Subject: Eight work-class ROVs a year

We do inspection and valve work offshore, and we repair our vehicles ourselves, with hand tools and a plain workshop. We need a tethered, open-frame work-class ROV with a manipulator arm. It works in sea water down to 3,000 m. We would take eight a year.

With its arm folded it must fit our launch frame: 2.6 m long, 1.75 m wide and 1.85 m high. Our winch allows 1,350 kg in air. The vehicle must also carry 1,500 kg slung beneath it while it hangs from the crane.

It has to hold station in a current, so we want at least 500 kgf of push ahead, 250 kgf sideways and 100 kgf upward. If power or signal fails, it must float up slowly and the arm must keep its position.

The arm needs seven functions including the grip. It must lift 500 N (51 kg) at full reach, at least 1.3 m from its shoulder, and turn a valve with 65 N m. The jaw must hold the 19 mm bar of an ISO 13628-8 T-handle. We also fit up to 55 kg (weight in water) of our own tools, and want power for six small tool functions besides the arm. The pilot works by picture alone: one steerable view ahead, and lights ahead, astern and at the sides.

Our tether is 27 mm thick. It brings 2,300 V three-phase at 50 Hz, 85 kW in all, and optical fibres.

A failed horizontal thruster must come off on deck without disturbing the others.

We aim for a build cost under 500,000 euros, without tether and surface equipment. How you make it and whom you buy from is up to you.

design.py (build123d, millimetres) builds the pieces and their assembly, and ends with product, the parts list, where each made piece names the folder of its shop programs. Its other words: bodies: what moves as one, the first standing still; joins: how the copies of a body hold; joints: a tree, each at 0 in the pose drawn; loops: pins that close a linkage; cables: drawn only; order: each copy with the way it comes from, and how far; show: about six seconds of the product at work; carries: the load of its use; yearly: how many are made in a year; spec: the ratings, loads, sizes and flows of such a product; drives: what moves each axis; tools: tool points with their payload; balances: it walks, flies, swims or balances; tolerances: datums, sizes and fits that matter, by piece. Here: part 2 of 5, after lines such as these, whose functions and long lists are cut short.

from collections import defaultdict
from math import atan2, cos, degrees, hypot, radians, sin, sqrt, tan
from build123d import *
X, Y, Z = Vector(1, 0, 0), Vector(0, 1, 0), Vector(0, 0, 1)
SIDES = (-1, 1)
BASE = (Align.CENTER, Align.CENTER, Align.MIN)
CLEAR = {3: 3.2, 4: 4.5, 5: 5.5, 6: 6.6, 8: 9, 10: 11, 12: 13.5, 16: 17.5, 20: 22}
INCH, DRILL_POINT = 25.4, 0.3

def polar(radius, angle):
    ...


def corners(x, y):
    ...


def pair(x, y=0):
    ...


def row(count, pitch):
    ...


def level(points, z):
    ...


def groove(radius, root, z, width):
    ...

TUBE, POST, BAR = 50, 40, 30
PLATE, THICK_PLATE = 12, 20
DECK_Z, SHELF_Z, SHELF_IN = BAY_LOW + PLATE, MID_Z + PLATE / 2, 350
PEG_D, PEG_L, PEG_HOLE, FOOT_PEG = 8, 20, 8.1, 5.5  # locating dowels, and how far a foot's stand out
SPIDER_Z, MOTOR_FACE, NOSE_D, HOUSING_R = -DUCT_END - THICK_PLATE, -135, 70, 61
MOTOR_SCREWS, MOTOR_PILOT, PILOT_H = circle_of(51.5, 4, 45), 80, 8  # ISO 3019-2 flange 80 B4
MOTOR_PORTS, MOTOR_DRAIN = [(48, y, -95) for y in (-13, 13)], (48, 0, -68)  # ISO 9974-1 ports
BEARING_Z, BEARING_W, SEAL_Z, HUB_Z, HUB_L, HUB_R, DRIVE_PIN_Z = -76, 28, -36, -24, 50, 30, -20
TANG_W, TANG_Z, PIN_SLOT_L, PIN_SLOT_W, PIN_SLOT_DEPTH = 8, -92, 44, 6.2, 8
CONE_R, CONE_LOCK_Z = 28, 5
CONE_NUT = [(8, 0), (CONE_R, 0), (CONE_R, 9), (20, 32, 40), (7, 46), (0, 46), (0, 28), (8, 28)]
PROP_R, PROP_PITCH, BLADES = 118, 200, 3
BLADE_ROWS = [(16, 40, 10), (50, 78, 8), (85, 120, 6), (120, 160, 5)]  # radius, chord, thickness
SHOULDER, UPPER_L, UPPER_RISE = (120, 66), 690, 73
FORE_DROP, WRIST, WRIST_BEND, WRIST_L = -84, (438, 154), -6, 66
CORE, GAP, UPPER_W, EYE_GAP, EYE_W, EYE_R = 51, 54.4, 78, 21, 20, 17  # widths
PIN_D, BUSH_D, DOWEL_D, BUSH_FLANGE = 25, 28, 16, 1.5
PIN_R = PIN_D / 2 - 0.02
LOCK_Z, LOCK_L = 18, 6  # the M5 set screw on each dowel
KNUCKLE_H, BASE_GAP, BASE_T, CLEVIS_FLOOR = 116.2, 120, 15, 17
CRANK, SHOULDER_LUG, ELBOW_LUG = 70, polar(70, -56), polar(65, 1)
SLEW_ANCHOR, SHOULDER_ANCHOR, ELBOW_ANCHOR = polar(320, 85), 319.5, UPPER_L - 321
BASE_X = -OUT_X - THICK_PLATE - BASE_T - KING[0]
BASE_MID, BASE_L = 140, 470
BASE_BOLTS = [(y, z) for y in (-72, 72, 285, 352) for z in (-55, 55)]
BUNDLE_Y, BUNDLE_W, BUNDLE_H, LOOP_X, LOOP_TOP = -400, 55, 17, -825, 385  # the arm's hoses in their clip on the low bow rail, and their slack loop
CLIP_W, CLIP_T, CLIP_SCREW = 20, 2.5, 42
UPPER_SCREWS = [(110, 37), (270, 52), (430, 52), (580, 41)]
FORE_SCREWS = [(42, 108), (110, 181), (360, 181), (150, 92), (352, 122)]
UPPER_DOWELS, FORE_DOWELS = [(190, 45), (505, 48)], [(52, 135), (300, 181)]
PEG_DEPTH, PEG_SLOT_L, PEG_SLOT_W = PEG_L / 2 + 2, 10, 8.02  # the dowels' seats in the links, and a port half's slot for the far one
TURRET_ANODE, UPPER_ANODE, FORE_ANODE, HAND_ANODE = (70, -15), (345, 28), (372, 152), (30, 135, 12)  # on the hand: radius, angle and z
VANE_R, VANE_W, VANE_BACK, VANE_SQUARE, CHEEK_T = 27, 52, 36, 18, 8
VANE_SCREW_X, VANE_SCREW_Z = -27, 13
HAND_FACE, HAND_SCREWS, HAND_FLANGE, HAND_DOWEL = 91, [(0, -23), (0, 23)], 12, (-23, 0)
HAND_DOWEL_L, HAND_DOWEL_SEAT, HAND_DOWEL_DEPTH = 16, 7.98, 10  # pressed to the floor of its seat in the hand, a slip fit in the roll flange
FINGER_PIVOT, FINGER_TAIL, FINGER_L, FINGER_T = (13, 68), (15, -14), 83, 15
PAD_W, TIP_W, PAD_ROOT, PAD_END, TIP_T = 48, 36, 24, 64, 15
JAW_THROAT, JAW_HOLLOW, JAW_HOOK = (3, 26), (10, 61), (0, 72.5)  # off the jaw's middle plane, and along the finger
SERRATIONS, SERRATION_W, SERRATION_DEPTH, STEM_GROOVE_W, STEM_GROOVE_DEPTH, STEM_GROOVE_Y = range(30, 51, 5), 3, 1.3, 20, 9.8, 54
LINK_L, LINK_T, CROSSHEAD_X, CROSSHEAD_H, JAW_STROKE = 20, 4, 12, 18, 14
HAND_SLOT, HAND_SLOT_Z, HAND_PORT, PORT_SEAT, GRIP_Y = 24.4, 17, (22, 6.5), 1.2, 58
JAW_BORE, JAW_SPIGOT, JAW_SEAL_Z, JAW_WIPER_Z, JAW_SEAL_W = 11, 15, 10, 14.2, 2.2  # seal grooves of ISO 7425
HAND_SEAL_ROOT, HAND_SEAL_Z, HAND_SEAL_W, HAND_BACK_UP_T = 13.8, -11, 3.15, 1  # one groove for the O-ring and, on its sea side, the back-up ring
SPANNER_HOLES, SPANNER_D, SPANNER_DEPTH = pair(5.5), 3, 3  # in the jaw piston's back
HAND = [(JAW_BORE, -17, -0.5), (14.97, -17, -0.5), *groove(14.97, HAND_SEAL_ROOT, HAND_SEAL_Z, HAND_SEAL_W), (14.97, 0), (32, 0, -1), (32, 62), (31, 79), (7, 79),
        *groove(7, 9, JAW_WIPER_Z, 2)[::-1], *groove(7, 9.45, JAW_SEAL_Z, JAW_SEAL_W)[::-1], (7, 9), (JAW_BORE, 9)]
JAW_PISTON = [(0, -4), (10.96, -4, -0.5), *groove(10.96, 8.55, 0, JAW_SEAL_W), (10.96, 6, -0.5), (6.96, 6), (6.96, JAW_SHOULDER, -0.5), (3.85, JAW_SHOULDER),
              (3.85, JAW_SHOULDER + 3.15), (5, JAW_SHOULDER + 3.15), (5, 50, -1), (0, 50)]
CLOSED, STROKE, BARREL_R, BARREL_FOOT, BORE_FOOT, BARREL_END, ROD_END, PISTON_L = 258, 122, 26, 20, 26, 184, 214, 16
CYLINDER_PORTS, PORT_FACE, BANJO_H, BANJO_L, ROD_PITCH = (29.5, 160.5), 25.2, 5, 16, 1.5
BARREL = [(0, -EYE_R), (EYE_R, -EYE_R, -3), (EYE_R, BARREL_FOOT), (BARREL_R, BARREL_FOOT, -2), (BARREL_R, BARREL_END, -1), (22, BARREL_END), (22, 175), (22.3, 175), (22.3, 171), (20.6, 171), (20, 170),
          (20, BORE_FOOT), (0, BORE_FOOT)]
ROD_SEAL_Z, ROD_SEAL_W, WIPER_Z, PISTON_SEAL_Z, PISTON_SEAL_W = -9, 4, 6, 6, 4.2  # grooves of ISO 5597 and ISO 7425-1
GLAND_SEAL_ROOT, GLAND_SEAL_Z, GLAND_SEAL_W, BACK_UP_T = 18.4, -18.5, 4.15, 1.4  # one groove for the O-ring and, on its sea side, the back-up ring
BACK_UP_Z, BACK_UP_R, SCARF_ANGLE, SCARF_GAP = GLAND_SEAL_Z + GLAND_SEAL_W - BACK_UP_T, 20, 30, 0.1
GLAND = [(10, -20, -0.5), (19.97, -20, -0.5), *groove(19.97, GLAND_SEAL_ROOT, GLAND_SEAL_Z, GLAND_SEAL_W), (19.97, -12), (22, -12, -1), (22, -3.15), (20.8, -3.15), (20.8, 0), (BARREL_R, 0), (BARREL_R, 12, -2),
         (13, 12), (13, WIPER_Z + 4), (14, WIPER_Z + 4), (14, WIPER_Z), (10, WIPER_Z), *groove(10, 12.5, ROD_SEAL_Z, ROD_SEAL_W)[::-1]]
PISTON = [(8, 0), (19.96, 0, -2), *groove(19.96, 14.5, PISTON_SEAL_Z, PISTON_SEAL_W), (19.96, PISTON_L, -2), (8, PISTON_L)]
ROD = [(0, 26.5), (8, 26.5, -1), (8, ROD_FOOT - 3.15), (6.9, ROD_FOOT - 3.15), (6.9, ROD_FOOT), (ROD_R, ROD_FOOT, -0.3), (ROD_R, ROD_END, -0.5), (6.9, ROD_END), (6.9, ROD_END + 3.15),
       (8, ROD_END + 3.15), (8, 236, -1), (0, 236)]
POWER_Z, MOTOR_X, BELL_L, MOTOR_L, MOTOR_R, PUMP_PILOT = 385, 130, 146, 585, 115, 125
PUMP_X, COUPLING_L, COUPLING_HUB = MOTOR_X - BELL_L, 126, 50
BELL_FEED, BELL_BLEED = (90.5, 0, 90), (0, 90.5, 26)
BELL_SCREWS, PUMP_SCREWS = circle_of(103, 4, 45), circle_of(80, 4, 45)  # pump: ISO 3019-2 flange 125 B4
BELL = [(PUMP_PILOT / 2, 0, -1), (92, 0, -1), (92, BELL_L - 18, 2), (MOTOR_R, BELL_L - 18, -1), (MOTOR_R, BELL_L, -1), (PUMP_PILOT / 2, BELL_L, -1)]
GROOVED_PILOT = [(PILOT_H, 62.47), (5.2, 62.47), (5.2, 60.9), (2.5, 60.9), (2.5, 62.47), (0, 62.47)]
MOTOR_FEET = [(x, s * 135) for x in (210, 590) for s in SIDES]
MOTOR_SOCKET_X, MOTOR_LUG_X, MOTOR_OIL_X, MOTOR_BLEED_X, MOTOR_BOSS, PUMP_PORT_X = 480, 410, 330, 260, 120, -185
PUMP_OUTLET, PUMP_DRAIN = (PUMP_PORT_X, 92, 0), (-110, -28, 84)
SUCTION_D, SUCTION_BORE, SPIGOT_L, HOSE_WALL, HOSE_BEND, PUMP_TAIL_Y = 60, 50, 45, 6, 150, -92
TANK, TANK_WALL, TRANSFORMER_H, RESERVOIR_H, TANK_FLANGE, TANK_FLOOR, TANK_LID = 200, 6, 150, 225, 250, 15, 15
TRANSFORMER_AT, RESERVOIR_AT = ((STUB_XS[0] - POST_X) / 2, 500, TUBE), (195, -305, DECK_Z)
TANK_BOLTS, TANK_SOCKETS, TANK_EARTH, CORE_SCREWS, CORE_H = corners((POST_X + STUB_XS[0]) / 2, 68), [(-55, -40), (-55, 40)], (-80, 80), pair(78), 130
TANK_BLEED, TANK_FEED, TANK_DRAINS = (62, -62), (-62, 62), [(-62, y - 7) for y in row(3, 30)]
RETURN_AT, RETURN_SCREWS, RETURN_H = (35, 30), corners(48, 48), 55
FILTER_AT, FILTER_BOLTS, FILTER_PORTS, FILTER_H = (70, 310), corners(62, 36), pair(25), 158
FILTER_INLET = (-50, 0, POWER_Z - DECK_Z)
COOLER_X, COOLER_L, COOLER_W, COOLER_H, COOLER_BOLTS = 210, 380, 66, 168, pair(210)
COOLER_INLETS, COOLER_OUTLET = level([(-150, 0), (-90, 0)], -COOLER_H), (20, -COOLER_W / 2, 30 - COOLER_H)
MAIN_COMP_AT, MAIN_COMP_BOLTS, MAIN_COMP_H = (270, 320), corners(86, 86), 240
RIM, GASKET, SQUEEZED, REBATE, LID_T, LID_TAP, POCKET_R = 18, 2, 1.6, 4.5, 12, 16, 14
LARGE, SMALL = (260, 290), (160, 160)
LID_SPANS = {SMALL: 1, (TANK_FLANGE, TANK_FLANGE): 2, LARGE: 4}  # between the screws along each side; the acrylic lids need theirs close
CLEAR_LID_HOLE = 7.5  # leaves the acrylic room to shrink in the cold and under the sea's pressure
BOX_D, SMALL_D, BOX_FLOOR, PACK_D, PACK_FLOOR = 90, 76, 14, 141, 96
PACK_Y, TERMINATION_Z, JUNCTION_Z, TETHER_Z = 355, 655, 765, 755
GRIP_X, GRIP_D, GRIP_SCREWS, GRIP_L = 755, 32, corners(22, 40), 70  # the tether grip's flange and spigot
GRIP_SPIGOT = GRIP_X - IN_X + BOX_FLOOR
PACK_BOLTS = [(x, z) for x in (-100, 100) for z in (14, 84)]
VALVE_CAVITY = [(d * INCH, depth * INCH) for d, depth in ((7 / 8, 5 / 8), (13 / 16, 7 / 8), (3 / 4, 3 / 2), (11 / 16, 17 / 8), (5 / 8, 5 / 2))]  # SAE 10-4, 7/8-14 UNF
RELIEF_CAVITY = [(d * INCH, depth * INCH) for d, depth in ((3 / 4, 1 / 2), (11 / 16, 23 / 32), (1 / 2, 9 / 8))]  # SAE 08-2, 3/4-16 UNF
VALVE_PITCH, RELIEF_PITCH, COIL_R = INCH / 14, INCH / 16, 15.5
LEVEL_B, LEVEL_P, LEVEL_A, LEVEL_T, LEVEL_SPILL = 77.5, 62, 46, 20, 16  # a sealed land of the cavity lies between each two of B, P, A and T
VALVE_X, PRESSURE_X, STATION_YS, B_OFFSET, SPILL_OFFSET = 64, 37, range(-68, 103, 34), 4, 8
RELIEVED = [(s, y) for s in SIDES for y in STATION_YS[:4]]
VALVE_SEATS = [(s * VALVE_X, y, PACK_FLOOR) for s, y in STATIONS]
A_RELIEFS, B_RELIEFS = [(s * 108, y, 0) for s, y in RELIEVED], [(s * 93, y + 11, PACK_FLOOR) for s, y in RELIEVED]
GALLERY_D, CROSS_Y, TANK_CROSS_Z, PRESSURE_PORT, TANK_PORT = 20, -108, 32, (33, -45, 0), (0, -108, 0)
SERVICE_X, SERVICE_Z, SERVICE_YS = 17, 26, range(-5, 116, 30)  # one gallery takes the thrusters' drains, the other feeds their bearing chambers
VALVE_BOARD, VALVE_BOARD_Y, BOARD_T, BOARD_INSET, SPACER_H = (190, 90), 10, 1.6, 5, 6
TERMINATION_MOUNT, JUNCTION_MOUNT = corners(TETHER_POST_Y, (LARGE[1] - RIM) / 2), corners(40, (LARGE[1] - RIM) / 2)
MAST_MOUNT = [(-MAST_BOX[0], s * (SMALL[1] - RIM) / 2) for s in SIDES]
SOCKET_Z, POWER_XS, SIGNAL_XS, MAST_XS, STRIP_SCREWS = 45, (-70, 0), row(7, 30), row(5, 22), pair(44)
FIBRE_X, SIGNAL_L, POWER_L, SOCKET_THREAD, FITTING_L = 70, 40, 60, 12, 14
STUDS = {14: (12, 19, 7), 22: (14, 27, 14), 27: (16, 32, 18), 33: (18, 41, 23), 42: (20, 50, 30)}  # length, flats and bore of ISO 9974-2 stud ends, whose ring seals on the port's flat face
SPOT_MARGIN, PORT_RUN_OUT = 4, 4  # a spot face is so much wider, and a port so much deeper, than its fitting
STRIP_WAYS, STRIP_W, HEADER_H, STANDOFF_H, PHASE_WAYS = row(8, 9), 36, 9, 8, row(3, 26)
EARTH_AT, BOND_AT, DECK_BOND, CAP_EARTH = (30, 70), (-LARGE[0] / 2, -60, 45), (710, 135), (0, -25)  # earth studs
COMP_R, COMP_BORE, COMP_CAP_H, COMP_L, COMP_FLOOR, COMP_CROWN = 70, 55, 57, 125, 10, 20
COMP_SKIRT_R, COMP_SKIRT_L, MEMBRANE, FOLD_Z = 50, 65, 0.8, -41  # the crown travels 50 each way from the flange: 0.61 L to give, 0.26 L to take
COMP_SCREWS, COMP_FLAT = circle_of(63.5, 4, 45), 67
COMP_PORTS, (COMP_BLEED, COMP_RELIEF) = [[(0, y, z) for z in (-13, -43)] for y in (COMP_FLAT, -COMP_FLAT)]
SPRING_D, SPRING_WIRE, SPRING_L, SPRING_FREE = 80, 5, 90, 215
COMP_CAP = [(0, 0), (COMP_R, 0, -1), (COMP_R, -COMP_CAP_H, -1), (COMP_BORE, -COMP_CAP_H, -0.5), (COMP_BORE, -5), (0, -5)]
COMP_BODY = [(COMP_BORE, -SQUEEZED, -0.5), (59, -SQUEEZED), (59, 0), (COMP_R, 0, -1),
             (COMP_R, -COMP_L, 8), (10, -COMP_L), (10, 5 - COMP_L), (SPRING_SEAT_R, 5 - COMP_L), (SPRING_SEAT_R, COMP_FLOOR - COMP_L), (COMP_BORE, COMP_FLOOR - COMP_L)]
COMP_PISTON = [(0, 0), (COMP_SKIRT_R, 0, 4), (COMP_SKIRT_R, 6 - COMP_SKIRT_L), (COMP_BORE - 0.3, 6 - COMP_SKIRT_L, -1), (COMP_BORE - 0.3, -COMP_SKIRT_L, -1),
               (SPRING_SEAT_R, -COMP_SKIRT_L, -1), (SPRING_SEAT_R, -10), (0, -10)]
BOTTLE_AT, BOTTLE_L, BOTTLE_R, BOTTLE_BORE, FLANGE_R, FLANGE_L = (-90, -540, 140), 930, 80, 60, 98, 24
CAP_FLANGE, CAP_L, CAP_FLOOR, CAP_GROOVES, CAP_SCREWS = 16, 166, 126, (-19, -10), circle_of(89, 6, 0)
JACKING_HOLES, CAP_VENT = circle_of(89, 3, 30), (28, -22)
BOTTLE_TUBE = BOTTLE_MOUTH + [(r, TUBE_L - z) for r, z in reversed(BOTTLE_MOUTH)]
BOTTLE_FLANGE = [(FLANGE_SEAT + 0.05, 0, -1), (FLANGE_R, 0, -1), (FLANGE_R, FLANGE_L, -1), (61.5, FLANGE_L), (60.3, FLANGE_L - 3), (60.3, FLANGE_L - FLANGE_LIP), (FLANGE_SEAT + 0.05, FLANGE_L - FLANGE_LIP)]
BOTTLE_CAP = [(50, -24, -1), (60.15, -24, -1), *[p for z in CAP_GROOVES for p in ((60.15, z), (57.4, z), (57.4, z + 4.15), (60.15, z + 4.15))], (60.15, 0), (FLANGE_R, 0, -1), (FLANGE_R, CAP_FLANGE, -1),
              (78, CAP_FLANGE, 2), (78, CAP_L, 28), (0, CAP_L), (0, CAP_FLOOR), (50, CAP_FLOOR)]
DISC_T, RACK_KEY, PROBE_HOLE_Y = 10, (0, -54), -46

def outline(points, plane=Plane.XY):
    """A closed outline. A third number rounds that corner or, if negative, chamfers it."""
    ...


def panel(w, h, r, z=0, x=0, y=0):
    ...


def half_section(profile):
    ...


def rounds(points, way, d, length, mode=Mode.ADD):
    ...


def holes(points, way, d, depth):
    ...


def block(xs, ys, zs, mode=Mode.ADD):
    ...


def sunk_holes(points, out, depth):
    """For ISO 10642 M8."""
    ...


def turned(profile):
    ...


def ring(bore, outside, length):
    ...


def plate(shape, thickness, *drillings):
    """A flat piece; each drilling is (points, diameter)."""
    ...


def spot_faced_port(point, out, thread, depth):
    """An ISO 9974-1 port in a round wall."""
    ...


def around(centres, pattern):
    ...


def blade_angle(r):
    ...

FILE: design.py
def propeller_blades(hand):
    """Wide-tipped blades of constant pitch, their tips cut to the duct."""
    with BuildPart() as blade:
        for r, chord, thick in BLADE_ROWS:
            with BuildSketch(Plane.YZ.offset(r)):
                SlotOverall(chord, thick, rotation=hand * blade_angle(r))
        loft()
        Cylinder(PROP_R, 2 * HUB_L, rotation=(0, 0, 180), mode=Mode.INTERSECT)
    return [Rot(0, 0, 360 * k / BLADES) * blade.part for k in range(BLADES)]


def propeller_casting(hand, allowance=0):
    blades = propeller_blades(hand)
    with BuildPart() as part:
        with Locations((0, 0, HUB_Z - allowance)):
            Cylinder(HUB_R, HUB_L + 2 * allowance, align=BASE, rotation=(0, 0, 60))
        add(blades)
        fillet([e for e in part.edges().filter_by(GeomType.BSPLINE) if hypot((e @ 0.5).X, (e @ 0.5).Y) < HUB_R + 1], 3)
    return part.part


def propeller(hand):
    casting = propeller_casting(hand)
    with BuildPart() as part:
        add(casting)
        Hole(10)
        with BuildSketch(Plane.XY.offset(HUB_Z)):
            SlotCenterToCenter(PIN_SLOT_L, PIN_SLOT_W)
        extrude(amount=PIN_SLOT_DEPTH, mode=Mode.SUBTRACT)
    return part.part


def make_right_propeller():
    return propeller(1)


def make_left_propeller():
    return propeller(-1)


def make_cone_nut():
    with BuildPart() as part:
        revolve(half_section(CONE_NUT), Axis.Z)
        holes([(-HUB_R, 0, 38)], X, 5, 2 * HUB_R)  # for a tommy bar
        holes([(0, CONE_R, CONE_LOCK_Z)], -Y, 6, CONE_R)
    return part.part


def make_thruster_motor():
    with BuildPart() as part:
        revolve(half_section([(0, -115), (43, -115, 8), (43, -14), (HOUSING_R, -14, 2), (HOUSING_R, 0), (39.97, 0), (39.97, 2.5), (38.4, 2.5), (38.4, 5.2), (39.97, 5.2), (39.97, PILOT_H, -0.5), (10.05, PILOT_H), (10.05, -40), (0, -40)]), Axis.Z)
        block((0, MOTOR_DRAIN[0]), (-25, 25), (-107, -56))
        holes(level(MOTOR_SCREWS, 0), -Z, CLEAR[8], 14)
        holes([*MOTOR_PORTS, MOTOR_DRAIN], -X, 14, 13)
    return part.part


def make_thruster_motor_shaft():
    tip = TANG_Z - MOTOR_FACE - 1
    with BuildPart() as part:
        rounds([(0, 0, -39.9)], Z, 20, tip + 39.9)
        for s in SIDES:
            block((-10, 10), (s * (TANG_W / 2 - 0.05), s * 10), (tip - 12, tip), Mode.SUBTRACT)
    return part.part


def make_bearing_inner():
    return ring(20, 28.6, BEARING_W)


def make_bearing_outer():
    return ring(28.7, 47, BEARING_W)


def make_ceramic_sleeve():
    return ring(20.04, 25, HUB_Z - BEARING_Z - BEARING_W)


def make_shaft_seal():
    return turned([(12.4, 2), (14, 0), (15, 1), (15, 5), (19, 5), (19, 0), (21, 0), (21, 7), (13, 7)])


# ---------------------------------------------------------------- arm; its base, hollows, cylinders, wrist drives and jaw linkage

def make_base_plate():
    return plate(panel(BASE_L, 176, 10, x=BASE_MID), BASE_T, (BASE_BOLTS, CLEAR[16]))


def make_king_lug():
    return plate(outline([(BASE_X, -52), (BASE_X, 52), (-30, 28, 28), (-30, -28, 28)]), THICK_PLATE, ([(0, 0)], PIN_D))


def make_anchor_lug():
    reach = BASE_X - SLEW_ANCHOR[0]
    with BuildPart() as part:
        extrude(outline([(reach, -42), (reach, 42), (-18, 16, 12), (-18, -16, 12), (32, -16, 8)]), BASE_T, dir=Z)
        holes([(0, 0, 0)], Z, DOWEL_D, BASE_T)
        holes([(0, 0, BASE_T / 2)], -X, 5, 20)
    return part.part


def make_turret():
    x, y = SHOULDER
    lug_x, lug_y = x + SHOULDER_LUG[0], y + SHOULDER_LUG[1]
    high, ear, slot = KNUCKLE_H / 2, CORE / 2, EYE_GAP / 2
    crank = [(-25, high, 4), (-25, ear, 11), (-CRANK - 18, ear, 4), (-CRANK - 18, slot), (36, slot, 10)]
    nose = [(35, -high, 20), (lug_x + 21, lug_y - 14, 20), (lug_x + 19, lug_y + 22, 20), (x + 20, y + 27, 24), (x - 20, y + 27, 24), (62, high, 30)]
    with BuildPart() as part:
        extrude(outline(crank + [(p[0], -p[1], *p[2:]) for p in reversed(crank)] + nose), CORE / 2, both=True)
        block((x + CLEVIS_FLOOR, lug_x + 30), (-high, 2 * y), (-slot, slot), Mode.SUBTRACT)
        holes([(0, -high, 0)], Y, BUSH_D, KNUCKLE_H)
        holes([(x, y, -ear)], Z, BUSH_D, CORE)
        holes([(lug_x, lug_y, -ear)], Z, DOWEL_D, CORE)
        holes([(-CRANK, -ear, 0)], Y, DOWEL_D, CORE)
        holes([(-CRANK, LOCK_Z, 0)], -X, 5, 25)
        holes([(lug_x, lug_y, LOCK_Z)], X, 5, 25)
        holes([(*TURRET_ANODE, ear)], -Z, 6, 12)
    return part.part


def dowel_slot(near, far):
    """It lies round the far dowel and points at the near one."""
    with BuildSketch(Plane(far, x_dir=Vector(far) - Vector(near), z_dir=Z)) as sketch:
        SlotOverall(PEG_SLOT_L, PEG_SLOT_W)
    return sketch.sketch


def link_holes(screws, dowels, anode, side, half):
    """Two dowels in the starboard half line up the port half by a hole and a slot.
    The screws are counterbored in the port half and tapped in the starboard half, which takes the anode."""
    if side < 0:
        holes(level(dowels[:1], 0), -Z, PEG_D, PEG_DEPTH)
        extrude(dowel_slot(*dowels), PEG_DEPTH, dir=-Z, mode=Mode.SUBTRACT)
        holes(level(screws, 0), -Z, CLEAR[8], half)
        holes(level(screws, -half), Z, 14, 9)
    else:
        holes(level(dowels, 0), Z, PEG_D, PEG_DEPTH)
        holes(level(screws, 0), Z, 8, 20)
        holes([(*anode, half)], -Z, 6, 12)


def upper_arm_half(side):
    """A channel with a bowed back, open at the belly, where both cylinders lie."""
    out, half = Z * side, UPPER_W / 2
    shape = [(-36, -36, 34), (500, -36, 60), (560, -15, 30), (650, -15, 12), (672, -36, 12), (UPPER_L + 42, -36, 36), (UPPER_L + 42, 41, 36), (UPPER_L / 2, 70, 900), (-36, 33, 34)]
    back = [(88, 26, 6), (UPPER_L / 2, 50, 900), (610, 30, 6), (610, 90), (88, 90)]
    with BuildPart() as part:
        extrude(outline(back), half, dir=out)
        block((-50, UPPER_L + 50), (-50, 90), (side * GAP / 2, side * half))
        extrude(outline(shape), half, dir=out, mode=Mode.INTERSECT)
        with BuildSketch(Plane.XY.offset(side * EYE_GAP / 2)):
            with Locations(((SHOULDER_ANCHOR + ELBOW_ANCHOR) / 2, 0)):
                SlotCenterToCenter(ELBOW_ANCHOR - SHOULDER_ANCHOR, 32)
        extrude(amount=(GAP - EYE_GAP) / 2, dir=out)
        for recess in ([(55, -24), (275, -24), (275, 38), (55, 18)], [(420, -24), (490, -24), (560, 0), (560, 28), (420, 39)]):
            extrude(outline([(*p, 11) for p in recess], Plane.XY.offset(side * half)), 3, dir=-out, mode=Mode.SUBTRACT)
        holes([(0, 0, 0), (UPPER_L, 0, 0)], out, PIN_D, half)
        holes([(SHOULDER_ANCHOR, 0, 0), (ELBOW_ANCHOR, 0, 0)], out, DOWEL_D, half)
        holes([(x, 0, LOCK_Z) for x in (SHOULDER_ANCHOR, ELBOW_ANCHOR) if side > 0], -Y, 5, 20)
        link_holes(UPPER_SCREWS, UPPER_DOWELS, UPPER_ANODE, side, half)
    return part.part


def make_port_upper_arm():
    return upper_arm_half(-1)


def make_starboard_upper_arm():
    return upper_arm_half(1)


def forearm_half(side):
    """A cranked box beam: forked at the elbow, with two lips for the pitch actuator."""
    out, half, (x, y) = Z * side, CORE / 2, WRIST
    tip, root = x - 16, x - VANE_BACK - 12
    shape = [(-40, -28, 27), (84, -18, 18), (96, 76, 25), (380, y - 37, 40), (tip, y - 37), (tip, y - VANE_R), (root, y - VANE_R, 11), (root, y + VANE_R, 11), (tip, y + VANE_R), (tip, y + 37), (62, y + 37, 45)]
    fork = [(-70, -50), (130, -50), (130, 60, 11), (104, 100, 11), (104, 150, 11), (72, 150, 11), (50, 80, 11), (-70, 80)]
    hollow = [(80, 98, 11), (335, y - 24, 11), (tip, y - 22), (tip, y + 17), (80, y + 17, 11)]
    with BuildPart() as part:
        extrude(outline(shape), half, dir=out)
        extrude(outline(fork), EYE_GAP / 2, dir=out, mode=Mode.SUBTRACT)
        extrude(outline(hollow), 16, dir=out, mode=Mode.SUBTRACT)
        block((240, 330), (70, y), (0, side * 16), Mode.SUBTRACT)  # the wrist hoses leave here
        extrude(outline([(130, 106, 11), (340, y - 20, 11), (340, y + 16, 11), (130, y + 16, 11)], Plane.XY.offset(side * half)), 3, dir=-out, mode=Mode.SUBTRACT)
        holes([(0, 0, 0)], out, BUSH_D, half)
        holes([(*ELBOW_LUG, 0)], out, DOWEL_D, half)
        holes([(*ELBOW_LUG, LOCK_Z)] if side > 0 else [], X, 5, 25)
        for s in SIDES:
            sunk_holes([(x + VANE_SCREW_X, y + s * 37, side * VANE_SCREW_Z)], Y * s, 12)
        link_holes(FORE_SCREWS, FORE_DOWELS, FORE_ANODE, side, half)
    return part.part


def make_port_forearm():
    return forearm_half(-1)


def make_starboard_forearm():
    return forearm_half(1)


def pin_profile(length):
    return [(0, -20), (5, -20), (5, 0), (PIN_R, 0, -1), (PIN_R, -length, -1), (5, -length), (5, 20 - length), (0, 20 - length)]


def make_king_pin():
    return turned(pin_profile(BASE_GAP + 2 * THICK_PLATE))


def make_joint_pin():
    return turned(pin_profile(UPPER_W))


def make_flanged_bush():
    bore = PIN_D / 2 + 0.02
    return turned([(bore, BUSH_FLANGE), (17.5, BUSH_FLANGE), (17.5, 0), (BUSH_D / 2, 0), (BUSH_D / 2, -15, -0.5), (bore, -15)])


def make_eye_bush():
    return ring(DOWEL_D + 0.06, 18, EYE_W)


def make_link_anode():
    with BuildPart() as part:
        with BuildSketch():
            RegularPolygon(8.5, 6, major_radius=False)
        extrude(amount=14)
        rounds([(0, 0, 0)], -Z, 6, 8)
    return part.part


def make_bundle_clip():
    """Drawn as fitted, pressed oval round the hoses, which run along x."""
    with BuildPart() as part:
        block(row(2, CLIP_W), (0, CLIP_SCREW + CLIP_W / 2), (0, CLIP_T))
        for band_t, mode in ((CLIP_T, Mode.ADD), (0, Mode.SUBTRACT)):
            with BuildSketch(Plane.YZ):
                with Locations((0, CLIP_T + BUNDLE_H / 2)):
                    SlotOverall(BUNDLE_W + 2 * band_t, BUNDLE_H + 2 * band_t)
            extrude(amount=CLIP_W / 2, both=True, mode=mode)
        holes([(0, CLIP_SCREW, 0)], Z, CLEAR[8], CLIP_T)
    return part.part


def make_cylinder_barrel():
    with BuildPart() as part:
        revolve(half_section(BARREL), Axis.Z)
        for s in SIDES:
            block((-EYE_R, EYE_R), (s * EYE_W / 2, s * EYE_R), (-EYE_R, BARREL_FOOT), Mode.SUBTRACT)
        holes([(0, -EYE_W / 2, 0)], Y, 18, EYE_W)
        holes([(BARREL_R, 0, z) for z in CYLINDER_PORTS], -X, 5, 10)
        holes([(PORT_FACE, 0, z) for z in CYLINDER_PORTS], X, 12, 2)
    return part.part


def make_banjo():
    """Its crimp sleeve lies along x."""
    with BuildPart() as part:
        revolve(half_section([(0, -5), (2.5, -5), (2.5, 0), (5, 0), (5, 2 * BANJO_H), (4, 2 * BANJO_H), (4, 12), (0, 12)]), Axis.Z)
        rounds([(0, 0, BANJO_H)], X, 8, BANJO_L)
        holes([(0, 0, -5)], Z, 2.5, BANJO_H + 7)
        holes([(0, 0, BANJO_H)], X, 3, BANJO_L)
    return part.part


def make_cylinder_gland():
    with BuildPart() as part:
        revolve(half_section(GLAND), Axis.Z)
        holes(level(pair(18), 12), -Z, 4.2, 5)  # for a pin spanner
    return part.part


def back_up_ring(root, radius, thickness):
    """Its scarf cut opens to pass the spigot's nose, and shuts under pressure."""
    with BuildPart() as part:
        Cylinder(radius, thickness, align=BASE)
        Hole(root)
        with Locations((radius, 0, thickness / 2)):
            Box(radius, radius, SCARF_GAP, rotation=(SCARF_ANGLE, 0, 0), mode=Mode.SUBTRACT)
    return part.part


def make_gland_back_up_ring():
    return back_up_ring(GLAND_SEAL_ROOT, BACK_UP_R, BACK_UP_T)


def make_piston():
    return turned(PISTON)


def make_rod_seal():
    """Its lips face the oil."""
    return turned([(9.8, 0.5), (10.6, 0.5), (11.25, 2.2), (11.9, 0.5), (12.7, 0.5), (12.4, ROD_SEAL_W), (10.05, ROD_SEAL_W)])


def make_rod_wiper():
    return turned([(10.6, 0), (14, 0), (14, 4), (12.6, 4), (10.6, 7), (9.8, 7), (10.6, 4)])


def slipper_seal(bore, outside, width):
    """A sliding ring with the O-ring that presses it, drawn as one."""
    squeeze = 0.12 * (outside - bore) / 2
    inner, outer = (bore - squeeze) / 2, (outside + squeeze) / 2
    return turned([(inner, 0.2, -0.4), (outer, 0.2, -0.4), (outer, width - 0.2, -0.4), (inner, width - 0.2, -0.4)])


def make_piston_rod():
    return turned(ROD)


def make_rod_eye():
    shank = CLOSED - ROD_END
    with BuildPart() as part:
        extrude(outline([(-shank, -EYE_R, 3), (EYE_R, -EYE_R, 16), (EYE_R, EYE_R, 16), (-shank, EYE_R, 3)]), EYE_W / 2, both=True)
        Hole(9)
        holes([(-shank, 0, 0)], X, 16, 27)
    return part.part


def vane_taps(x):
    return [([(x, s * VANE_R, z) for z in row(2, 2 * VANE_SCREW_Z)], Y * -s) for s in SIDES]


def make_vane_actuator():
    with BuildPart() as part:
        Cylinder(VANE_R, VANE_W)
        block((-VANE_BACK, 0), (-VANE_R, VANE_R), row(2, VANE_W))
        Hole(13.05)
        for points, way in vane_taps(VANE_SCREW_X):
            holes(points, way, 8, 12)
    return part.part


def make_vane_shaft():
    with BuildPart() as part:
        Cylinder(13, 2 * VANE_R)
        Box(VANE_SQUARE, VANE_SQUARE, 2 * (VANE_R + CHEEK_T))
    return part.part


def make_wrist_cheek():
    x = WRIST_L + VANE_SCREW_X
    with BuildPart() as part:
        extrude(outline([(-24, -24, 23), (x + 11, -24, 5), (x + 11, 24, 5), (-24, 24, 23)]), CHEEK_T)
        Box(VANE_SQUARE + 0.05, VANE_SQUARE + 0.05, CHEEK_T, align=BASE, mode=Mode.SUBTRACT)
        sunk_holes([(x, s * VANE_SCREW_Z, CHEEK_T) for s in SIDES], Z, CHEEK_T)
    return part.part


def make_roll_motor():
    with BuildPart() as part:
        block((WRIST_L - VANE_BACK, 51), (-VANE_R, VANE_R), row(2, VANE_W))
        rounds([(51, 0, 0)], X, 64, 29)
        holes([(60, 0, 0)], X, 44.1, 20)
        for points, way in vane_taps(WRIST_L + VANE_SCREW_X):
            holes(points, way, 8, 12)
    return part.part


def make_roll_flange():
    floor = JAW_PISTON[0][1] - JAW_STROKE
    with BuildPart() as part:
        revolve(half_section([(0, -30.9), (22, -30.9), (22, -10), (32, -10), (32, 0), (JAW_SPIGOT, 0, -0.5), (JAW_SPIGOT, floor), (0, floor)]), Axis.Z)
        holes(level(HAND_SCREWS, 0), -Z, 8, 10)
        holes([(*HAND_DOWEL, 0)], -Z, PEG_HOLE, 8)
        holes([(0, 0, floor), (HAND_PORT[0], 0, 0)], -Z, 2.5, 6)  # the rotary union's two ways
    return part.part


def hand_anode_seat():
    radius, angle, z = HAND_ANODE
    return Vector(*polar(radius, angle), z), Vector(polar(1, angle))


def make_hand():
    with BuildPart() as part:
        revolve(half_section(HAND), Axis.Z)
        extrude(outline([(-HAND_SLOT / 2, 90), (-HAND_SLOT / 2, HAND_SLOT_Z, 5), (HAND_SLOT / 2, HAND_SLOT_Z, 5), (HAND_SLOT / 2, 90)], Plane.YZ), 40, both=True, mode=Mode.SUBTRACT)
        holes([(HAND_PORT[0], 0, 0)], Z, 2.5, HAND_PORT[1])  # oil to the rod side
        holes([(32, 0, HAND_PORT[1])], -X, 3, 24)
        holes([(32, 0, HAND_PORT[1])], -X, 4, 5)
        holes([(HAND_PORT[0], 0, 0)], Z, 7, PORT_SEAT)
        holes([(*HAND_DOWEL, 0)], Z, HAND_DOWEL_SEAT, HAND_DOWEL_DEPTH)
        holes(level(HAND_SCREWS, 0), Z, CLEAR[8], HAND_FLANGE)
        holes(level(HAND_SCREWS, HAND_FLANGE), Z, 14, 80)
        for s in SIDES:
            holes([(s * FINGER_PIVOT[0], -32, FINGER_PIVOT[1])], Y, 10, 64)
            holes([(s * FINGER_PIVOT[0], LOCK_Z, FINGER_PIVOT[1])], X * s, 5, 20)
        seat, out = hand_anode_seat()
        holes([seat], out, 20, 3)
        holes([seat], -out, 6, 11)
    return part.part


def make_hand_back_up_ring():
    return back_up_ring(HAND_SEAL_ROOT, JAW_SPIGOT, HAND_BACK_UP_T)

def make_jaw_piston():
    """A pin spanner draws it tight in the crosshead, with the jaw open."""
    with BuildPart() as part:
        revolve(half_section(JAW_PISTON), Axis.Z)
        holes(level(SPANNER_HOLES, JAW_PISTON[0][1]), Z, SPANNER_D, SPANNER_DEPTH)
    return part.part


def make_crosshead():
    with BuildPart() as part:
        extrude(panel(2 * CROSSHEAD_X + 17, CROSSHEAD_H, 8), FINGER_T / 2, both=True)
        holes(level(pair(CROSSHEAD_X), -FINGER_T / 2), Z, 10, FINGER_T)
        holes([(0, -CROSSHEAD_H / 2, 0)], Y, 10, CROSSHEAD_H)
    return part.part


def make_jaw_link():
    return plate(panel(LINK_L + 15, 15, 7.4, x=LINK_L / 2), LINK_T, ([(0, 0), (LINK_L, 0)], 8))


def serration_floor(y):
    """How far from the jaw's middle plane."""
    return JAW_THROAT[0] + (JAW_HOLLOW[0] - JAW_THROAT[0]) * (y - JAW_THROAT[1]) / (JAW_HOLLOW[1] - JAW_THROAT[1]) + SERRATION_DEPTH


def finger_blank():
    face, (x, y), middle = -FINGER_PIVOT[0], FINGER_TAIL, FINGER_T / 2
    hook, hollow, throat = around([(face, 0)], (JAW_HOOK, JAW_HOLLOW, JAW_THROAT))
    shape = [(face, FINGER_L), hook, (*hollow, 6.5), throat, (-11.5, 12), (-11.5, -6, 11), (x + 1, y - 11.3, 8.4), (x + 10.8, y - 1.5, 8.4), (12, 8, 10), (8, PAD_END, 40), (face + TIP_T, FINGER_L, 3)]
    with BuildPart() as part:
        for start, end, width in ((-30, PAD_ROOT, FINGER_T), (PAD_ROOT, PAD_END, PAD_W), (PAD_END, FINGER_L, TIP_W)):
            block((-30, 30), (start, end), (middle - width / 2, middle + width / 2))
        extrude(outline(shape), PAD_W, both=True, mode=Mode.INTERSECT)
        holes([(0, 0, 0)], Z, 12, FINGER_T)
        holes([(x, y, 0)], Z, 10, FINGER_T)
    return part.part


def make_finger():
    """A wide, hollow, serrated pad. Its hooked tip shuts behind the 19 mm bar of an ISO 13628-8 T-handle, whose stem lies in the groove."""
    face, middle, blank = -FINGER_PIVOT[0], FINGER_T / 2, finger_blank()
    with BuildPart() as part:
        add(blank)
        for y in SERRATIONS:
            block((face, face + serration_floor(y)), (y - SERRATION_W / 2, y + SERRATION_W / 2), (-PAD_W, PAD_W), Mode.SUBTRACT)
        low, high = middle - STEM_GROOVE_W / 2, middle + STEM_GROOVE_W / 2
        extrude(outline([(FINGER_L, low), (FINGER_L, high), (STEM_GROOVE_Y, high, 5), (STEM_GROOVE_Y, low, 5)], Plane.YZ.offset(face)), STEM_GROOVE_DEPTH, dir=X, mode=Mode.SUBTRACT)
    return part.part


# ---------------------------------------------------------------- hydraulic power

MOTOR_OIL_PORTS = [(x, 0, MOTOR_BOSS) for x in (MOTOR_OIL_X, MOTOR_BLEED_X)]


def make_pump_motor():
    with BuildPart() as part:
        end = MOTOR_X + MOTOR_L
        revolve(outline([(MOTOR_X - PILOT_H, 19.1), *[(MOTOR_X - x, r) for x, r in GROOVED_PILOT], (MOTOR_X, MOTOR_R),
                         (MOTOR_X + 40, MOTOR_R), (MOTOR_X + 40, 110), (end - 70, 110), (end - 70, MOTOR_R), (end, MOTOR_R, 40), (end, 0), (400, 0), (400, 19.1)]), Axis.X)
        for x, _ in MOTOR_FEET[::2]:
            block((x - 25, x + 25), (-150, 150), (DECK_Z - POWER_Z, DECK_Z - POWER_Z + 28))
        rounds([(MOTOR_SOCKET_X, 0, MOTOR_BOSS), *MOTOR_OIL_PORTS], -Z, 50, 30)
        extrude(outline([(MOTOR_LUG_X - 30, 100), (MOTOR_LUG_X + 30, 100), (MOTOR_LUG_X + 20, 155, 15), (MOTOR_LUG_X - 20, 155, 15)], Plane.XZ), 6, both=True)
        holes([(MOTOR_LUG_X, -6, 133)], Y, 22, 12)  # lifting eye
        holes([(MOTOR_SOCKET_X, 0, MOTOR_BOSS)], -Z, 24, 16)
        holes(MOTOR_OIL_PORTS, -Z, 14, 13)
        holes(level(MOTOR_FEET, DECK_Z - POWER_Z), Z, CLEAR[12], 28)
        holes([(MOTOR_X, y, z) for y, z in BELL_SCREWS], X, 12, 24)
    return part.part


def keyed_shaft(start, end, d, key_at):
    with BuildPart() as part:
        rounds([(start, 0, 0)], X, d, end - start)
        block((key_at, key_at + 40), (-5, 5), (0, d / 2 + 3))
    return part.part


def make_pump_motor_shaft():
    return keyed_shaft(70, 399.9, 38, 72)


def make_pump_shaft():
    return keyed_shaft(-99.9, 58, 32, 16)


def make_coupling():
    start = PUMP_X + (BELL_L - COUPLING_L) / 2
    with BuildPart() as part:
        rounds([(start, 0, 0)], X, 85, COUPLING_L)
        rounds([(start + 28, 0, 0)], X, 95, COUPLING_L - 56)
        for x, d in ((start, 32), (start + COUPLING_L - COUPLING_HUB, 38)):
            holes([(x, 0, 0)], X, d + 0.04, COUPLING_HUB)
            block((x, x + COUPLING_HUB), (-5.02, 5.02), (0, d / 2 + 3.3), Mode.SUBTRACT)
    return part.part


def make_bell_housing():
    with BuildPart() as part:
        revolve(half_section(BELL), Axis.Z)
        holes(level(BELL_SCREWS, BELL_L), -Z, CLEAR[12], 18)
        holes(level(PUMP_SCREWS, 0), Z, 12, 28)
        spot_faced_port(BELL_FEED, X, 14, 32)
        spot_faced_port(BELL_BLEED, Y, 22, 32)  # a key reaches the pump hub's clamp screw through it
    return part.part


def make_pump():
    with BuildPart() as part:
        revolve(outline([(PILOT_H, 16.1), *GROOVED_PILOT, (0, 92), (-20, 92, 3), (-20, 66), (-230, 66, 15), (-230, 0), (-100, 0), (-100, 16.1)]), Axis.X)
        block((PUMP_PORT_X - 34, PUMP_PORT_X + 34), (-92, 92), (-36, 36))
        block((-200, -70), (-28, 28), (30, 100))
        holes([(0, y, z) for y, z in PUMP_SCREWS], -X, CLEAR[12], 20)
        rounds([(PUMP_PORT_X, PUMP_TAIL_Y, 0)], -Y, SUCTION_D, SPIGOT_L)
        holes([(PUMP_PORT_X, PUMP_TAIL_Y + 20, 0)], -Y, SUCTION_BORE, SPIGOT_L + 20)
        holes([PUMP_OUTLET], -Y, 33, 19)
        holes([PUMP_DRAIN], Y, 14, 13)
    return part.part


def make_suction_hose():
    x, y, _ = RESERVOIR_AT
    start = (PUMP_X + PUMP_PORT_X, PUMP_TAIL_Y - 5)
    with BuildPart() as part:
        with BuildLine():
            FilletPolyline(start, (start[0], y), (x - TANK / 2 - 8, y), radius=HOSE_BEND)
        with BuildSketch(Plane(start, z_dir=Y)):
            Circle(SUCTION_D / 2 + HOSE_WALL)
            Circle(SUCTION_D / 2 - 0.2, mode=Mode.SUBTRACT)
        sweep()
    return part.part


def make_hose_clip():
    r = SUCTION_D / 2 + HOSE_WALL - 0.6
    with BuildPart() as part:
        Cylinder(r + 1.2, 16)
        block((r, r + 12), (-16, 16), (-8, 8))
        Hole(r)
    return part.part


def lid_screws(w, h, inset=RIM / 2):
    x, y, spans = w / 2 - inset, h / 2 - inset, LID_SPANS[w, h]
    along_x, along_y = [row(spans - 1, 2 * half / spans) for half in (x, y)]
    return corners(x, y) + [(s * x, v) for s in SIDES for v in along_y] + [(u, s * y) for s in SIDES for u in along_x]


def make_tank_floor():
    with BuildPart() as part:
        extrude(panel(304, 224, 12), TANK_FLOOR)
        holes(level(TANK_BOLTS, 0), Z, CLEAR[8], TANK_FLOOR)
        holes([(*TANK_EARTH, TANK_FLOOR)], -Z, 5, 11)
        holes(level(CORE_SCREWS, TANK_FLOOR), -Z, 8, 11.5)
    return part.part


def tank_wall(height):
    with BuildPart() as part:
        Box(TANK, TANK, height, align=BASE)
        Box(TANK - 2 * TANK_WALL, TANK - 2 * TANK_WALL, height, align=BASE, mode=Mode.SUBTRACT)
    return part.part


def make_transformer_wall():
    return tank_wall(TRANSFORMER_H)


def make_reservoir_wall():
    wall = tank_wall(RESERVOIR_H)
    with BuildPart() as part:
        add(wall)
        holes([(0, 0, POWER_Z - DECK_Z - TANK_FLOOR)], -X, SUCTION_BORE, TANK)
    return part.part


def make_spigot():
    return ring(SUCTION_BORE, SUCTION_D, SPIGOT_L)


def make_tank_flange():
    with BuildPart() as part:
        extrude(panel(TANK_FLANGE, TANK_FLANGE, 10), PLATE)
        extrude(panel(TANK - 14, TANK - 14, POCKET_R), PLATE, mode=Mode.SUBTRACT)
        holes(level(lid_screws(TANK_FLANGE, TANK_FLANGE), 0), Z, 6, PLATE)
    return part.part


def band(w, h, start, end, thickness):
    """What lies from start to end outside a pocket of w by h."""
    with BuildPart() as part:
        for grown, mode in ((end, Mode.ADD), (start, Mode.SUBTRACT)):
            extrude(panel(w + 2 * grown, h + 2 * grown, POCKET_R + grown), thickness, mode=mode)
    return part.part


def make_tank_gasket():
    return band(TANK, TANK, -4, 4, GASKET)


def tank_lid(*ports, blind=()):
    rebate = band(TANK, TANK, -4, 8, SQUEEZED)
    blank = plate(panel(TANK_FLANGE, TANK_FLANGE, 10), TANK_LID, (lid_screws(TANK_FLANGE, TANK_FLANGE), CLEAR[6]), *ports)
    with BuildPart() as part:
        add(blank)
        add(rebate, mode=Mode.SUBTRACT)
        holes(level(blind, TANK_LID), -Z, 6, 11)
    return part.part


def make_transformer_lid():
    return tank_lid((TANK_SOCKETS[:1], 24), ([TANK_SOCKETS[1], TANK_BLEED, (0, 0)], 14))


def make_reservoir_lid():
    return tank_lid(([RETURN_AT], 92), ([TANK_FEED], 22), ([TANK_BLEED, *TANK_DRAINS], 14), blind=around([RETURN_AT], RETURN_SCREWS))


def make_transformer():
    with BuildPart() as part:
        extrude(panel(176, 120, 8), 8)
        block((-62, 62), (-85, 85), (8, CORE_H))
        extrude(panel(136, 130, 25, 35), 70)
        holes(level(CORE_SCREWS, 0), Z, CLEAR[8], 8)
    return part.part


def make_main_compensator():
    with BuildPart() as part:
        extrude(panel(200, 200, 14), 8)
        revolve(half_section([(0, 8), (100, 8), (100, MAIN_COMP_H, 25), (0, MAIN_COMP_H)]), Axis.Z)
        holes([(0, 0, 0)], Z, 170, 70)  # the spring's side is open to the sea
        holes(level(MAIN_COMP_BOLTS, 0), Z, CLEAR[8], 8)
        holes([(0, 0, MAIN_COMP_H)], -Z, 22, 15)
    return part.part


def make_return_filter():
    with BuildPart() as part:
        extrude(panel(116, 116, 10), 8)
        revolve(half_section([(0, -170), (45, -170, 8), (45, 0), (48, 0), (48, RETURN_H, -2), (0, RETURN_H)]), Axis.Z)
        revolve(half_section([(49, 0), (53, 0), (53, 2.3), (49, 2.3)]), Axis.Z, mode=Mode.SUBTRACT)
        holes(level(RETURN_SCREWS, 0), Z, CLEAR[6], 8)
        holes([(0, 0, RETURN_H)], -Z, 42, 22)
    return part.part


def make_pressure_filter():
    with BuildPart() as part:
        extrude(panel(148, 100, 10), 8)
        block((-20, 20), (-20, 20), (8, FILTER_H))
        extrude(panel(100, 100, 12, FILTER_H - 70), 70)
        rounds([(0, 45, FILTER_INLET[2])], Y, 90, 170)
        holes(level(FILTER_BOLTS, 0), Z, CLEAR[8], 8)
        holes([FILTER_INLET], X, 33, 19)
        holes(level(FILTER_PORTS, FILTER_H), -Z, 27, 17)
    return part.part


def make_oil_cooler():
    """It hangs from z = 0; the sea passes between its plates."""
    with BuildPart() as part:
        extrude(panel(2 * COOLER_BOLTS[1][0] + 30, TUBE, 10), -8)
        for top, height in ((-8, 14), (56 - COOLER_H, 56)):
            extrude(panel(COOLER_L, COOLER_W, 6, top), -height)
        with Locations(*[(0, y, -COOLER_H / 2) for y in row(8, 8)]):
            Box(COOLER_L - 20, 4, COOLER_H - 20)
        holes(level(COOLER_BOLTS, 0), -Z, CLEAR[8], 8)
        holes(COOLER_INLETS, Z, 33, 19)
        holes([COOLER_OUTLET], Y, 42, 22)
    return part.part


# ---------------------------------------------------------------- valve packs, boxes and compensators; their insides

def oil_ports(size, floor, depth):
    """Point and outward way of a box's compensator port, of its fill and drain port at the bottom, and of its bleed port in the roof; +y is up."""
    w, h = size
    return [((w / 2, 35, floor + 18), X), ((-w / 2, 40 - h / 2, floor + 18), -X), ((35, h / 2, depth - 16), Y)]


def case(size, depth, floor, mount=()):
    """A milled, oil-filled case with a rebate for its gasket and three ISO 9974-1 ports."""
    w, h = size
    with BuildPart() as part:
        extrude(panel(w, h, 10), depth)
        extrude(panel(w - 2 * RIM, h - 2 * RIM, POCKET_R, floor), depth, mode=Mode.SUBTRACT)
        holes(level(lid_screws(w, h), depth), -Z, 6, LID_TAP)
        extrude(panel(w - 2 * (RIM - REBATE), h - 2 * (RIM - REBATE), POCKET_R + REBATE, depth), -SQUEEZED, mode=Mode.SUBTRACT)
        for point, out in oil_ports(size, floor, depth):
            holes([point], -out, 14, RIM)
        if mount:
            holes(level(mount, 0), Z, 8, 22)
            holes(level(STRIP_SCREWS, floor), -Z, 4, 10)
    return part.part


def board_holes(size):
    """At the corners and, on a long board, in the middle of each long edge."""
    u, v = [length / 2 - BOARD_INSET for length in size]
    return corners(u, v) + ([(0, -v), (0, v)] if size == VALVE_BOARD else [])


def on_valve_board(points):
    """The board stands on end between the two columns of valves."""
    return [(-v, VALVE_BOARD_Y + u) for u, v in points]


def work_ports(stations):
    """A and B of each station, on the side that its column is next to."""
    return [(s * LARGE[0] / 2, y + dy, z) for s, y in stations for dy, z in ((0, LEVEL_A), (B_OFFSET, LEVEL_B))]


def galleries():
    """Mouth, way and length: pressure and tank down each column, and a cross gallery that joins each pair."""
    w, h = LARGE
    down = [((s * x, h / 2, z), -Y, h / 2 - CROSS_Y) for s in SIDES for x, z in ((PRESSURE_X, LEVEL_P), (VALVE_X, LEVEL_T))]
    return down + [((s * w / 2, CROSS_Y, z), X * -s, w / 2 + x + 6) for s, x, z in ((-1, PRESSURE_X, LEVEL_P + 1), (1, VALVE_X, TANK_CROSS_Z))]


def cross_drillings(side):
    """Mouth and length: through each valve's cavity to the pressure gallery, and past each pair of reliefs to the tank gallery."""
    x = LARGE[0] / 2
    return [((side * x, y, LEVEL_P), x - PRESSURE_X) for y in STATION_YS] + [((side * x, y + SPILL_OFFSET, LEVEL_SPILL), x - VALVE_X) for s, y in RELIEVED if s == side]


SERVICE_MOUTHS = [(s * SERVICE_X, LARGE[1] / 2, SERVICE_Z) for s in SIDES]
SERVICE_PORTS = [(s * SERVICE_X, y, 0) for s in SIDES for y in SERVICE_YS]
PACK_SOCKET = (0, LARGE[1] / 2, PACK_FLOOR + 14)


def manifold_passages():
    """Mouths, way, diameter and depth of each plain drilling."""
    passages = [([mouth], way, GALLERY_D, length) for mouth, way, length in galleries()]
    for s in SIDES:
        passages += [(work_ports((s, y) for y in STATION_YS), X * -s, 6.5, LARGE[0] / 2 - VALVE_X), *[([mouth], X * -s, 8, length) for mouth, length in cross_drillings(s)]]
    for seats, cavity, d, to in ((VALVE_SEATS, VALVE_CAVITY, 12, LEVEL_T), (B_RELIEFS, RELIEF_CAVITY, 6, LEVEL_SPILL)):
        nose = PACK_FLOOR - cavity[-1][1]
        passages.append(([(x, y, nose) for x, y, _ in seats], -Z, d, nose - to))
    return passages + [(A_RELIEFS, Z, 6, LEVEL_A - 1), ([PRESSURE_PORT], Z, 18, LEVEL_P - 2), ([TANK_PORT], Z, 25, TANK_CROSS_Z + 4), (SERVICE_PORTS, Z, 8, SERVICE_Z),
                       (SERVICE_MOUTHS, -Y, 12.5, LARGE[1] / 2 - SERVICE_YS[0])]


def manifold_ports():
    """Mouths, way and thread of each ISO 9974-1 port; the milled faces are their seats."""
    sides = [(work_ports((s, y) for y in STATION_YS), X * -s, 14) for s in SIDES]
    return sides + [([mouth], way, 22) for mouth, way, _ in galleries()] + [([PRESSURE_PORT], Z, 27), ([TANK_PORT], Z, 33), (SERVICE_PORTS, Z, 14), (SERVICE_MOUTHS, -Y, 14)]


def cavity_section(cavity):
    """Thread, core and reamed lands; the drill's cone leads the cartridge's seals into each land."""
    (thread_d, thread_l), (d, depth), *lands = cavity
    points = [(0, 0), (thread_d / 2, 0), (thread_d / 2, -thread_l), (d / 2, -thread_l), (d / 2, -depth)]
    for land, to in lands:
        points += [(land / 2, -depth - DRILL_POINT * (d - land)), (land / 2, -to)]
        d, depth = land, to
    return points + [(0, -depth - DRILL_POINT * d)]


def make_manifold():
    body = case(LARGE, PACK_D, PACK_FLOOR)
    valve, relief = [turned(cavity_section(cavity)) for cavity in (VALVE_CAVITY, RELIEF_CAVITY)]
    drills = [(mouths, way, turned([(0, 0), (d / 2, 0), (d / 2, depth), (0, depth + DRILL_POINT * d)])) for mouths, way, d, depth in manifold_passages()]
    with BuildPart() as part:
        add(body)
        for cavity, seats, out in ((valve, VALVE_SEATS, Z), (relief, B_RELIEFS, Z), (relief, A_RELIEFS, -Z)):
            with Locations(*[Plane(seat, x_dir=Y, z_dir=out) for seat in seats]):
                add(cavity, mode=Mode.SUBTRACT)
        for mouths, way, drill in drills:
            with Locations(*[Plane(mouth, z_dir=way) for mouth in mouths]):
                add(drill, mode=Mode.SUBTRACT)
        for mouths, way, d in manifold_ports():
            holes(mouths, way, d, STUDS[d][0] + PORT_RUN_OUT)
        holes([(x, -LARGE[1] / 2, z) for x, z in PACK_BOLTS], Y, 10, 23)
        holes([PACK_SOCKET], -Y, 14, RIM)
        holes(level(on_valve_board(board_holes(VALVE_BOARD)), PACK_FLOOR), -Z, 3, 12)
    return part.part


def cartridge(cavity, head):
    """A neck at each port and a collar in each land; the collars' O-rings and back-up rings are not drawn."""
    (thread_d, thread_l), (_, above), *lands = cavity
    points, z = [(thread_d / 2, 0), (thread_d / 2, 3 - thread_l)], 3 - thread_l
    for d, depth in lands:
        points += [(d / 2 - 2, z), (d / 2 - 2, -above), (d / 2 - 0.02, -above), (d / 2 - 0.02, -above - 7.5)]
        z, above = -above - 7.5, depth
    return turned(head + points + [(0, z)])


def make_valve():
    return cartridge(VALVE_CAVITY, [(0, 41), (6, 41), (6, 36), (COIL_R, 36, 2), (COIL_R, 6), (13, 6), (13, 0)])


def make_relief_valve():
    return cartridge(RELIEF_CAVITY, [(0, 25), (9, 25, -1), (9, 8), (11, 8), (11, 0)])


def make_valve_board():
    return plate(panel(*VALVE_BOARD, 3), BOARD_T, (board_holes(VALVE_BOARD), CLEAR[3]))


def make_termination_box():
    body = case(LARGE, BOX_D, BOX_FLOOR, TERMINATION_MOUNT)
    with BuildPart() as part:
        add(body)
        with Locations(Plane((0, TETHER_Z - TERMINATION_Z, 0), z_dir=-Z)):
            CounterSinkHole(GRIP_D / 2, GRIP_D / 2 + 1, BOX_FLOOR, 90)
        holes([(*EARTH_AT, BOX_FLOOR)], -Z, 5, 11)
        holes([BOND_AT], X, 5, 11)
        holes([(x, LARGE[1] / 2, SOCKET_Z) for x in POWER_XS], -Y, 24, RIM)
        holes([(FIBRE_X, LARGE[1] / 2, SOCKET_Z)], -Y, 14, RIM)
    return part.part


def make_junction_box():
    body = case(LARGE, BOX_D, BOX_FLOOR, JUNCTION_MOUNT)
    with BuildPart() as part:
        add(body)
        for s in SIDES:
            holes([(x, s * LARGE[1] / 2, SOCKET_Z) for x in SIGNAL_XS], Y * -s, 14, RIM)
    return part.part


def make_mast_box():
    body = case(SMALL, SMALL_D, BOX_FLOOR, MAST_MOUNT)
    with BuildPart() as part:
        add(body)
        holes([(x, -SMALL[1] / 2, SOCKET_Z) for x in MAST_XS], Y, 14, RIM + 2)
    return part.part


def make_large_gasket():
    return band(*[v - 2 * RIM for v in LARGE], 0, REBATE - 0.3, GASKET)


def make_small_gasket():
    return band(*[v - 2 * RIM for v in SMALL], 0, REBATE - 0.3, GASKET)


def make_clear_lid():
    return plate(panel(*LARGE, 10), LID_T, (lid_screws(*LARGE), CLEAR_LID_HOLE))


def make_small_lid():
    return plate(panel(*SMALL, 10), LID_T, (lid_screws(*SMALL), CLEAR[6]))


def terminals(ways, width):
    with BuildPart() as part:
        Box(100, STRIP_W, 5, align=BASE)
        with Locations(*[(x, 0, 5) for x in ways]):
            Box(width, STRIP_W, 28, align=BASE)
        holes(level(STRIP_SCREWS, 0), Z, CLEAR[4], 5)
    return part.part


def make_terminal_strip():
    return terminals(STRIP_WAYS, 8)


def make_terminal_block():
    return terminals(PHASE_WAYS, 22)


def connector(thread, flats, length):
    """A keyed bulkhead socket with its moulded plug."""
    with BuildPart() as part:
        revolve(half_section([(0, -SOCKET_THREAD), (thread / 2, -SOCKET_THREAD), (thread / 2, 0), (flats / 2 - 1, 0), (flats / 2 - 1, length - 12), (thread / 2 - 1, length), (0, length)]), Axis.Z)
        with BuildSketch():
            RegularPolygon(flats / 2, 6, major_radius=False, rotation=30)
        extrude(amount=7)
    return part.part


def make_signal_connector():
    return connector(14, 18, SIGNAL_L)


def make_fibre_connector():
    return connector(14, 19, SIGNAL_L)


def make_power_connector():
    return connector(24, 32, POWER_L)


def make_tether_grip():
    """The armour is potted in the cone, whose flange is bolted to the frame; the spigot only seals."""
    r = GRIP_D / 2 - 0.04
    with BuildPart() as part:
        revolve(half_section([(0, -GRIP_SPIGOT), (r, -GRIP_SPIGOT, -1), *groove(r, 14, 4 - GRIP_SPIGOT, 3.3), (r, 0), (28, 0), (28, 30), (17, GRIP_L), (0, GRIP_L)]), Axis.Z)
        extrude(panel(66, 104, 10), PLATE)
        holes(level(GRIP_SCREWS, 0), Z, CLEAR[10], PLATE)
    return part.part


def hose_fitting(thread):
    """An ISO 9974-2 stud end; its swivel nut and ferrule are drawn as part of the hose."""
    length, flats, bore = STUDS[thread]
    sleeve = flats / 2 - 0.5
    with BuildPart() as part:
        revolve(half_section([(bore / 2, -length), (thread / 2, -length), (thread / 2, 0), (sleeve, 0), (sleeve, FITTING_L), (bore / 2, FITTING_L)]), Axis.Z)
        with BuildSketch():
            RegularPolygon(flats / 2, 6, major_radius=False)
            Circle(bore / 2, mode=Mode.SUBTRACT)
        extrude(amount=6)
    return part.part


def port_plug(thread, height=5):
    length, across, _ = STUDS[thread]
    with BuildPart() as part:
        revolve(half_section([(0, -length), (thread / 2, -length), (thread / 2, 0), (across / 2, 0), (across / 2, height, -1), (0, height)]), Axis.Z)
        with BuildSketch(Plane.XY.offset(height)):
            RegularPolygon(round(0.22 * thread), 6, major_radius=False)
        extrude(amount=-6, mode=Mode.SUBTRACT)
    return part.part


def make_compensator_cap():
    with BuildPart() as part:
        revolve(half_section(COMP_CAP), Axis.Z)
        holes(level(COMP_SCREWS, 0), -Z, CLEAR[6], COMP_CAP_H)
        for s in SIDES:
            block((-COMP_R, COMP_R), (s * COMP_FLAT, s * COMP_R), (0, -COMP_CAP_H), Mode.SUBTRACT)
        holes(COMP_PORTS, -Y, 14, 20)
        holes([COMP_BLEED, COMP_RELIEF], Y, 14, 20)
    return part.part


def make_compensator_body():
    with BuildPart() as part:
        revolve(half_section(COMP_BODY), Axis.Z)
        holes(level(COMP_SCREWS, 0), -Z, 6, 26)
    return part.part


def make_compensator_piston():
    return turned(COMP_PISTON)


def make_diaphragm():
    """It lies on the piston's crown and skirt, folds in the 5 mm gap and comes back up the bore to its clamped bead."""
    t, skirt, bore, bead = MEMBRANE, COMP_SKIRT_R, COMP_BORE, GASKET - SQUEEZED
    return turned([(0, -COMP_CROWN), (skirt, -COMP_CROWN, 4), (skirt, FOLD_Z, 2.4), (bore, FOLD_Z, 2.4), (bore, -SQUEEZED), (58.5, -SQUEEZED), (58.5, bead), (bore - t, bead),
                   (bore - t, FOLD_Z + t, 1.6), (skirt + t, FOLD_Z + t, 1.6), (skirt + t, t - COMP_CROWN, 4 + t), (0, t - COMP_CROWN)])


def make_compensator_spring():
    return ring(SPRING_D - 2 * SPRING_WIRE, SPRING_D, SPRING_L)  # 270 N on the piston gives 0.31 bar; 0.39 full and 0.14 empty


# ---------------------------------------------------------------- electronics bottle; its seals and rack

def make_bottle_tube():
    return turned(BOTTLE_TUBE)


def make_bottle_flange():
    with BuildPart() as part:
        revolve(half_section(BOTTLE_FLANGE), Axis.Z)
        holes(level(CAP_SCREWS, FLANGE_L), -Z, 8, FLANGE_L)
    return part.part


def bottle_cap():
    with BuildPart() as part:
        revolve(half_section(BOTTLE_CAP), Axis.Z)
        holes(level(CAP_SCREWS, 0), Z, CLEAR[8], CAP_FLANGE)
        holes(level(JACKING_HOLES, 0), Z, 8, CAP_FLANGE)  # three of the cap's screws jack it off its O-rings
    return part.part


def make_blind_cap():
    cap = bottle_cap()
    with BuildPart() as part:
        add(cap)
        holes([(*RACK_KEY, BOTTLE_CAP[0][1])], Z, 4, 9)
    return part.part
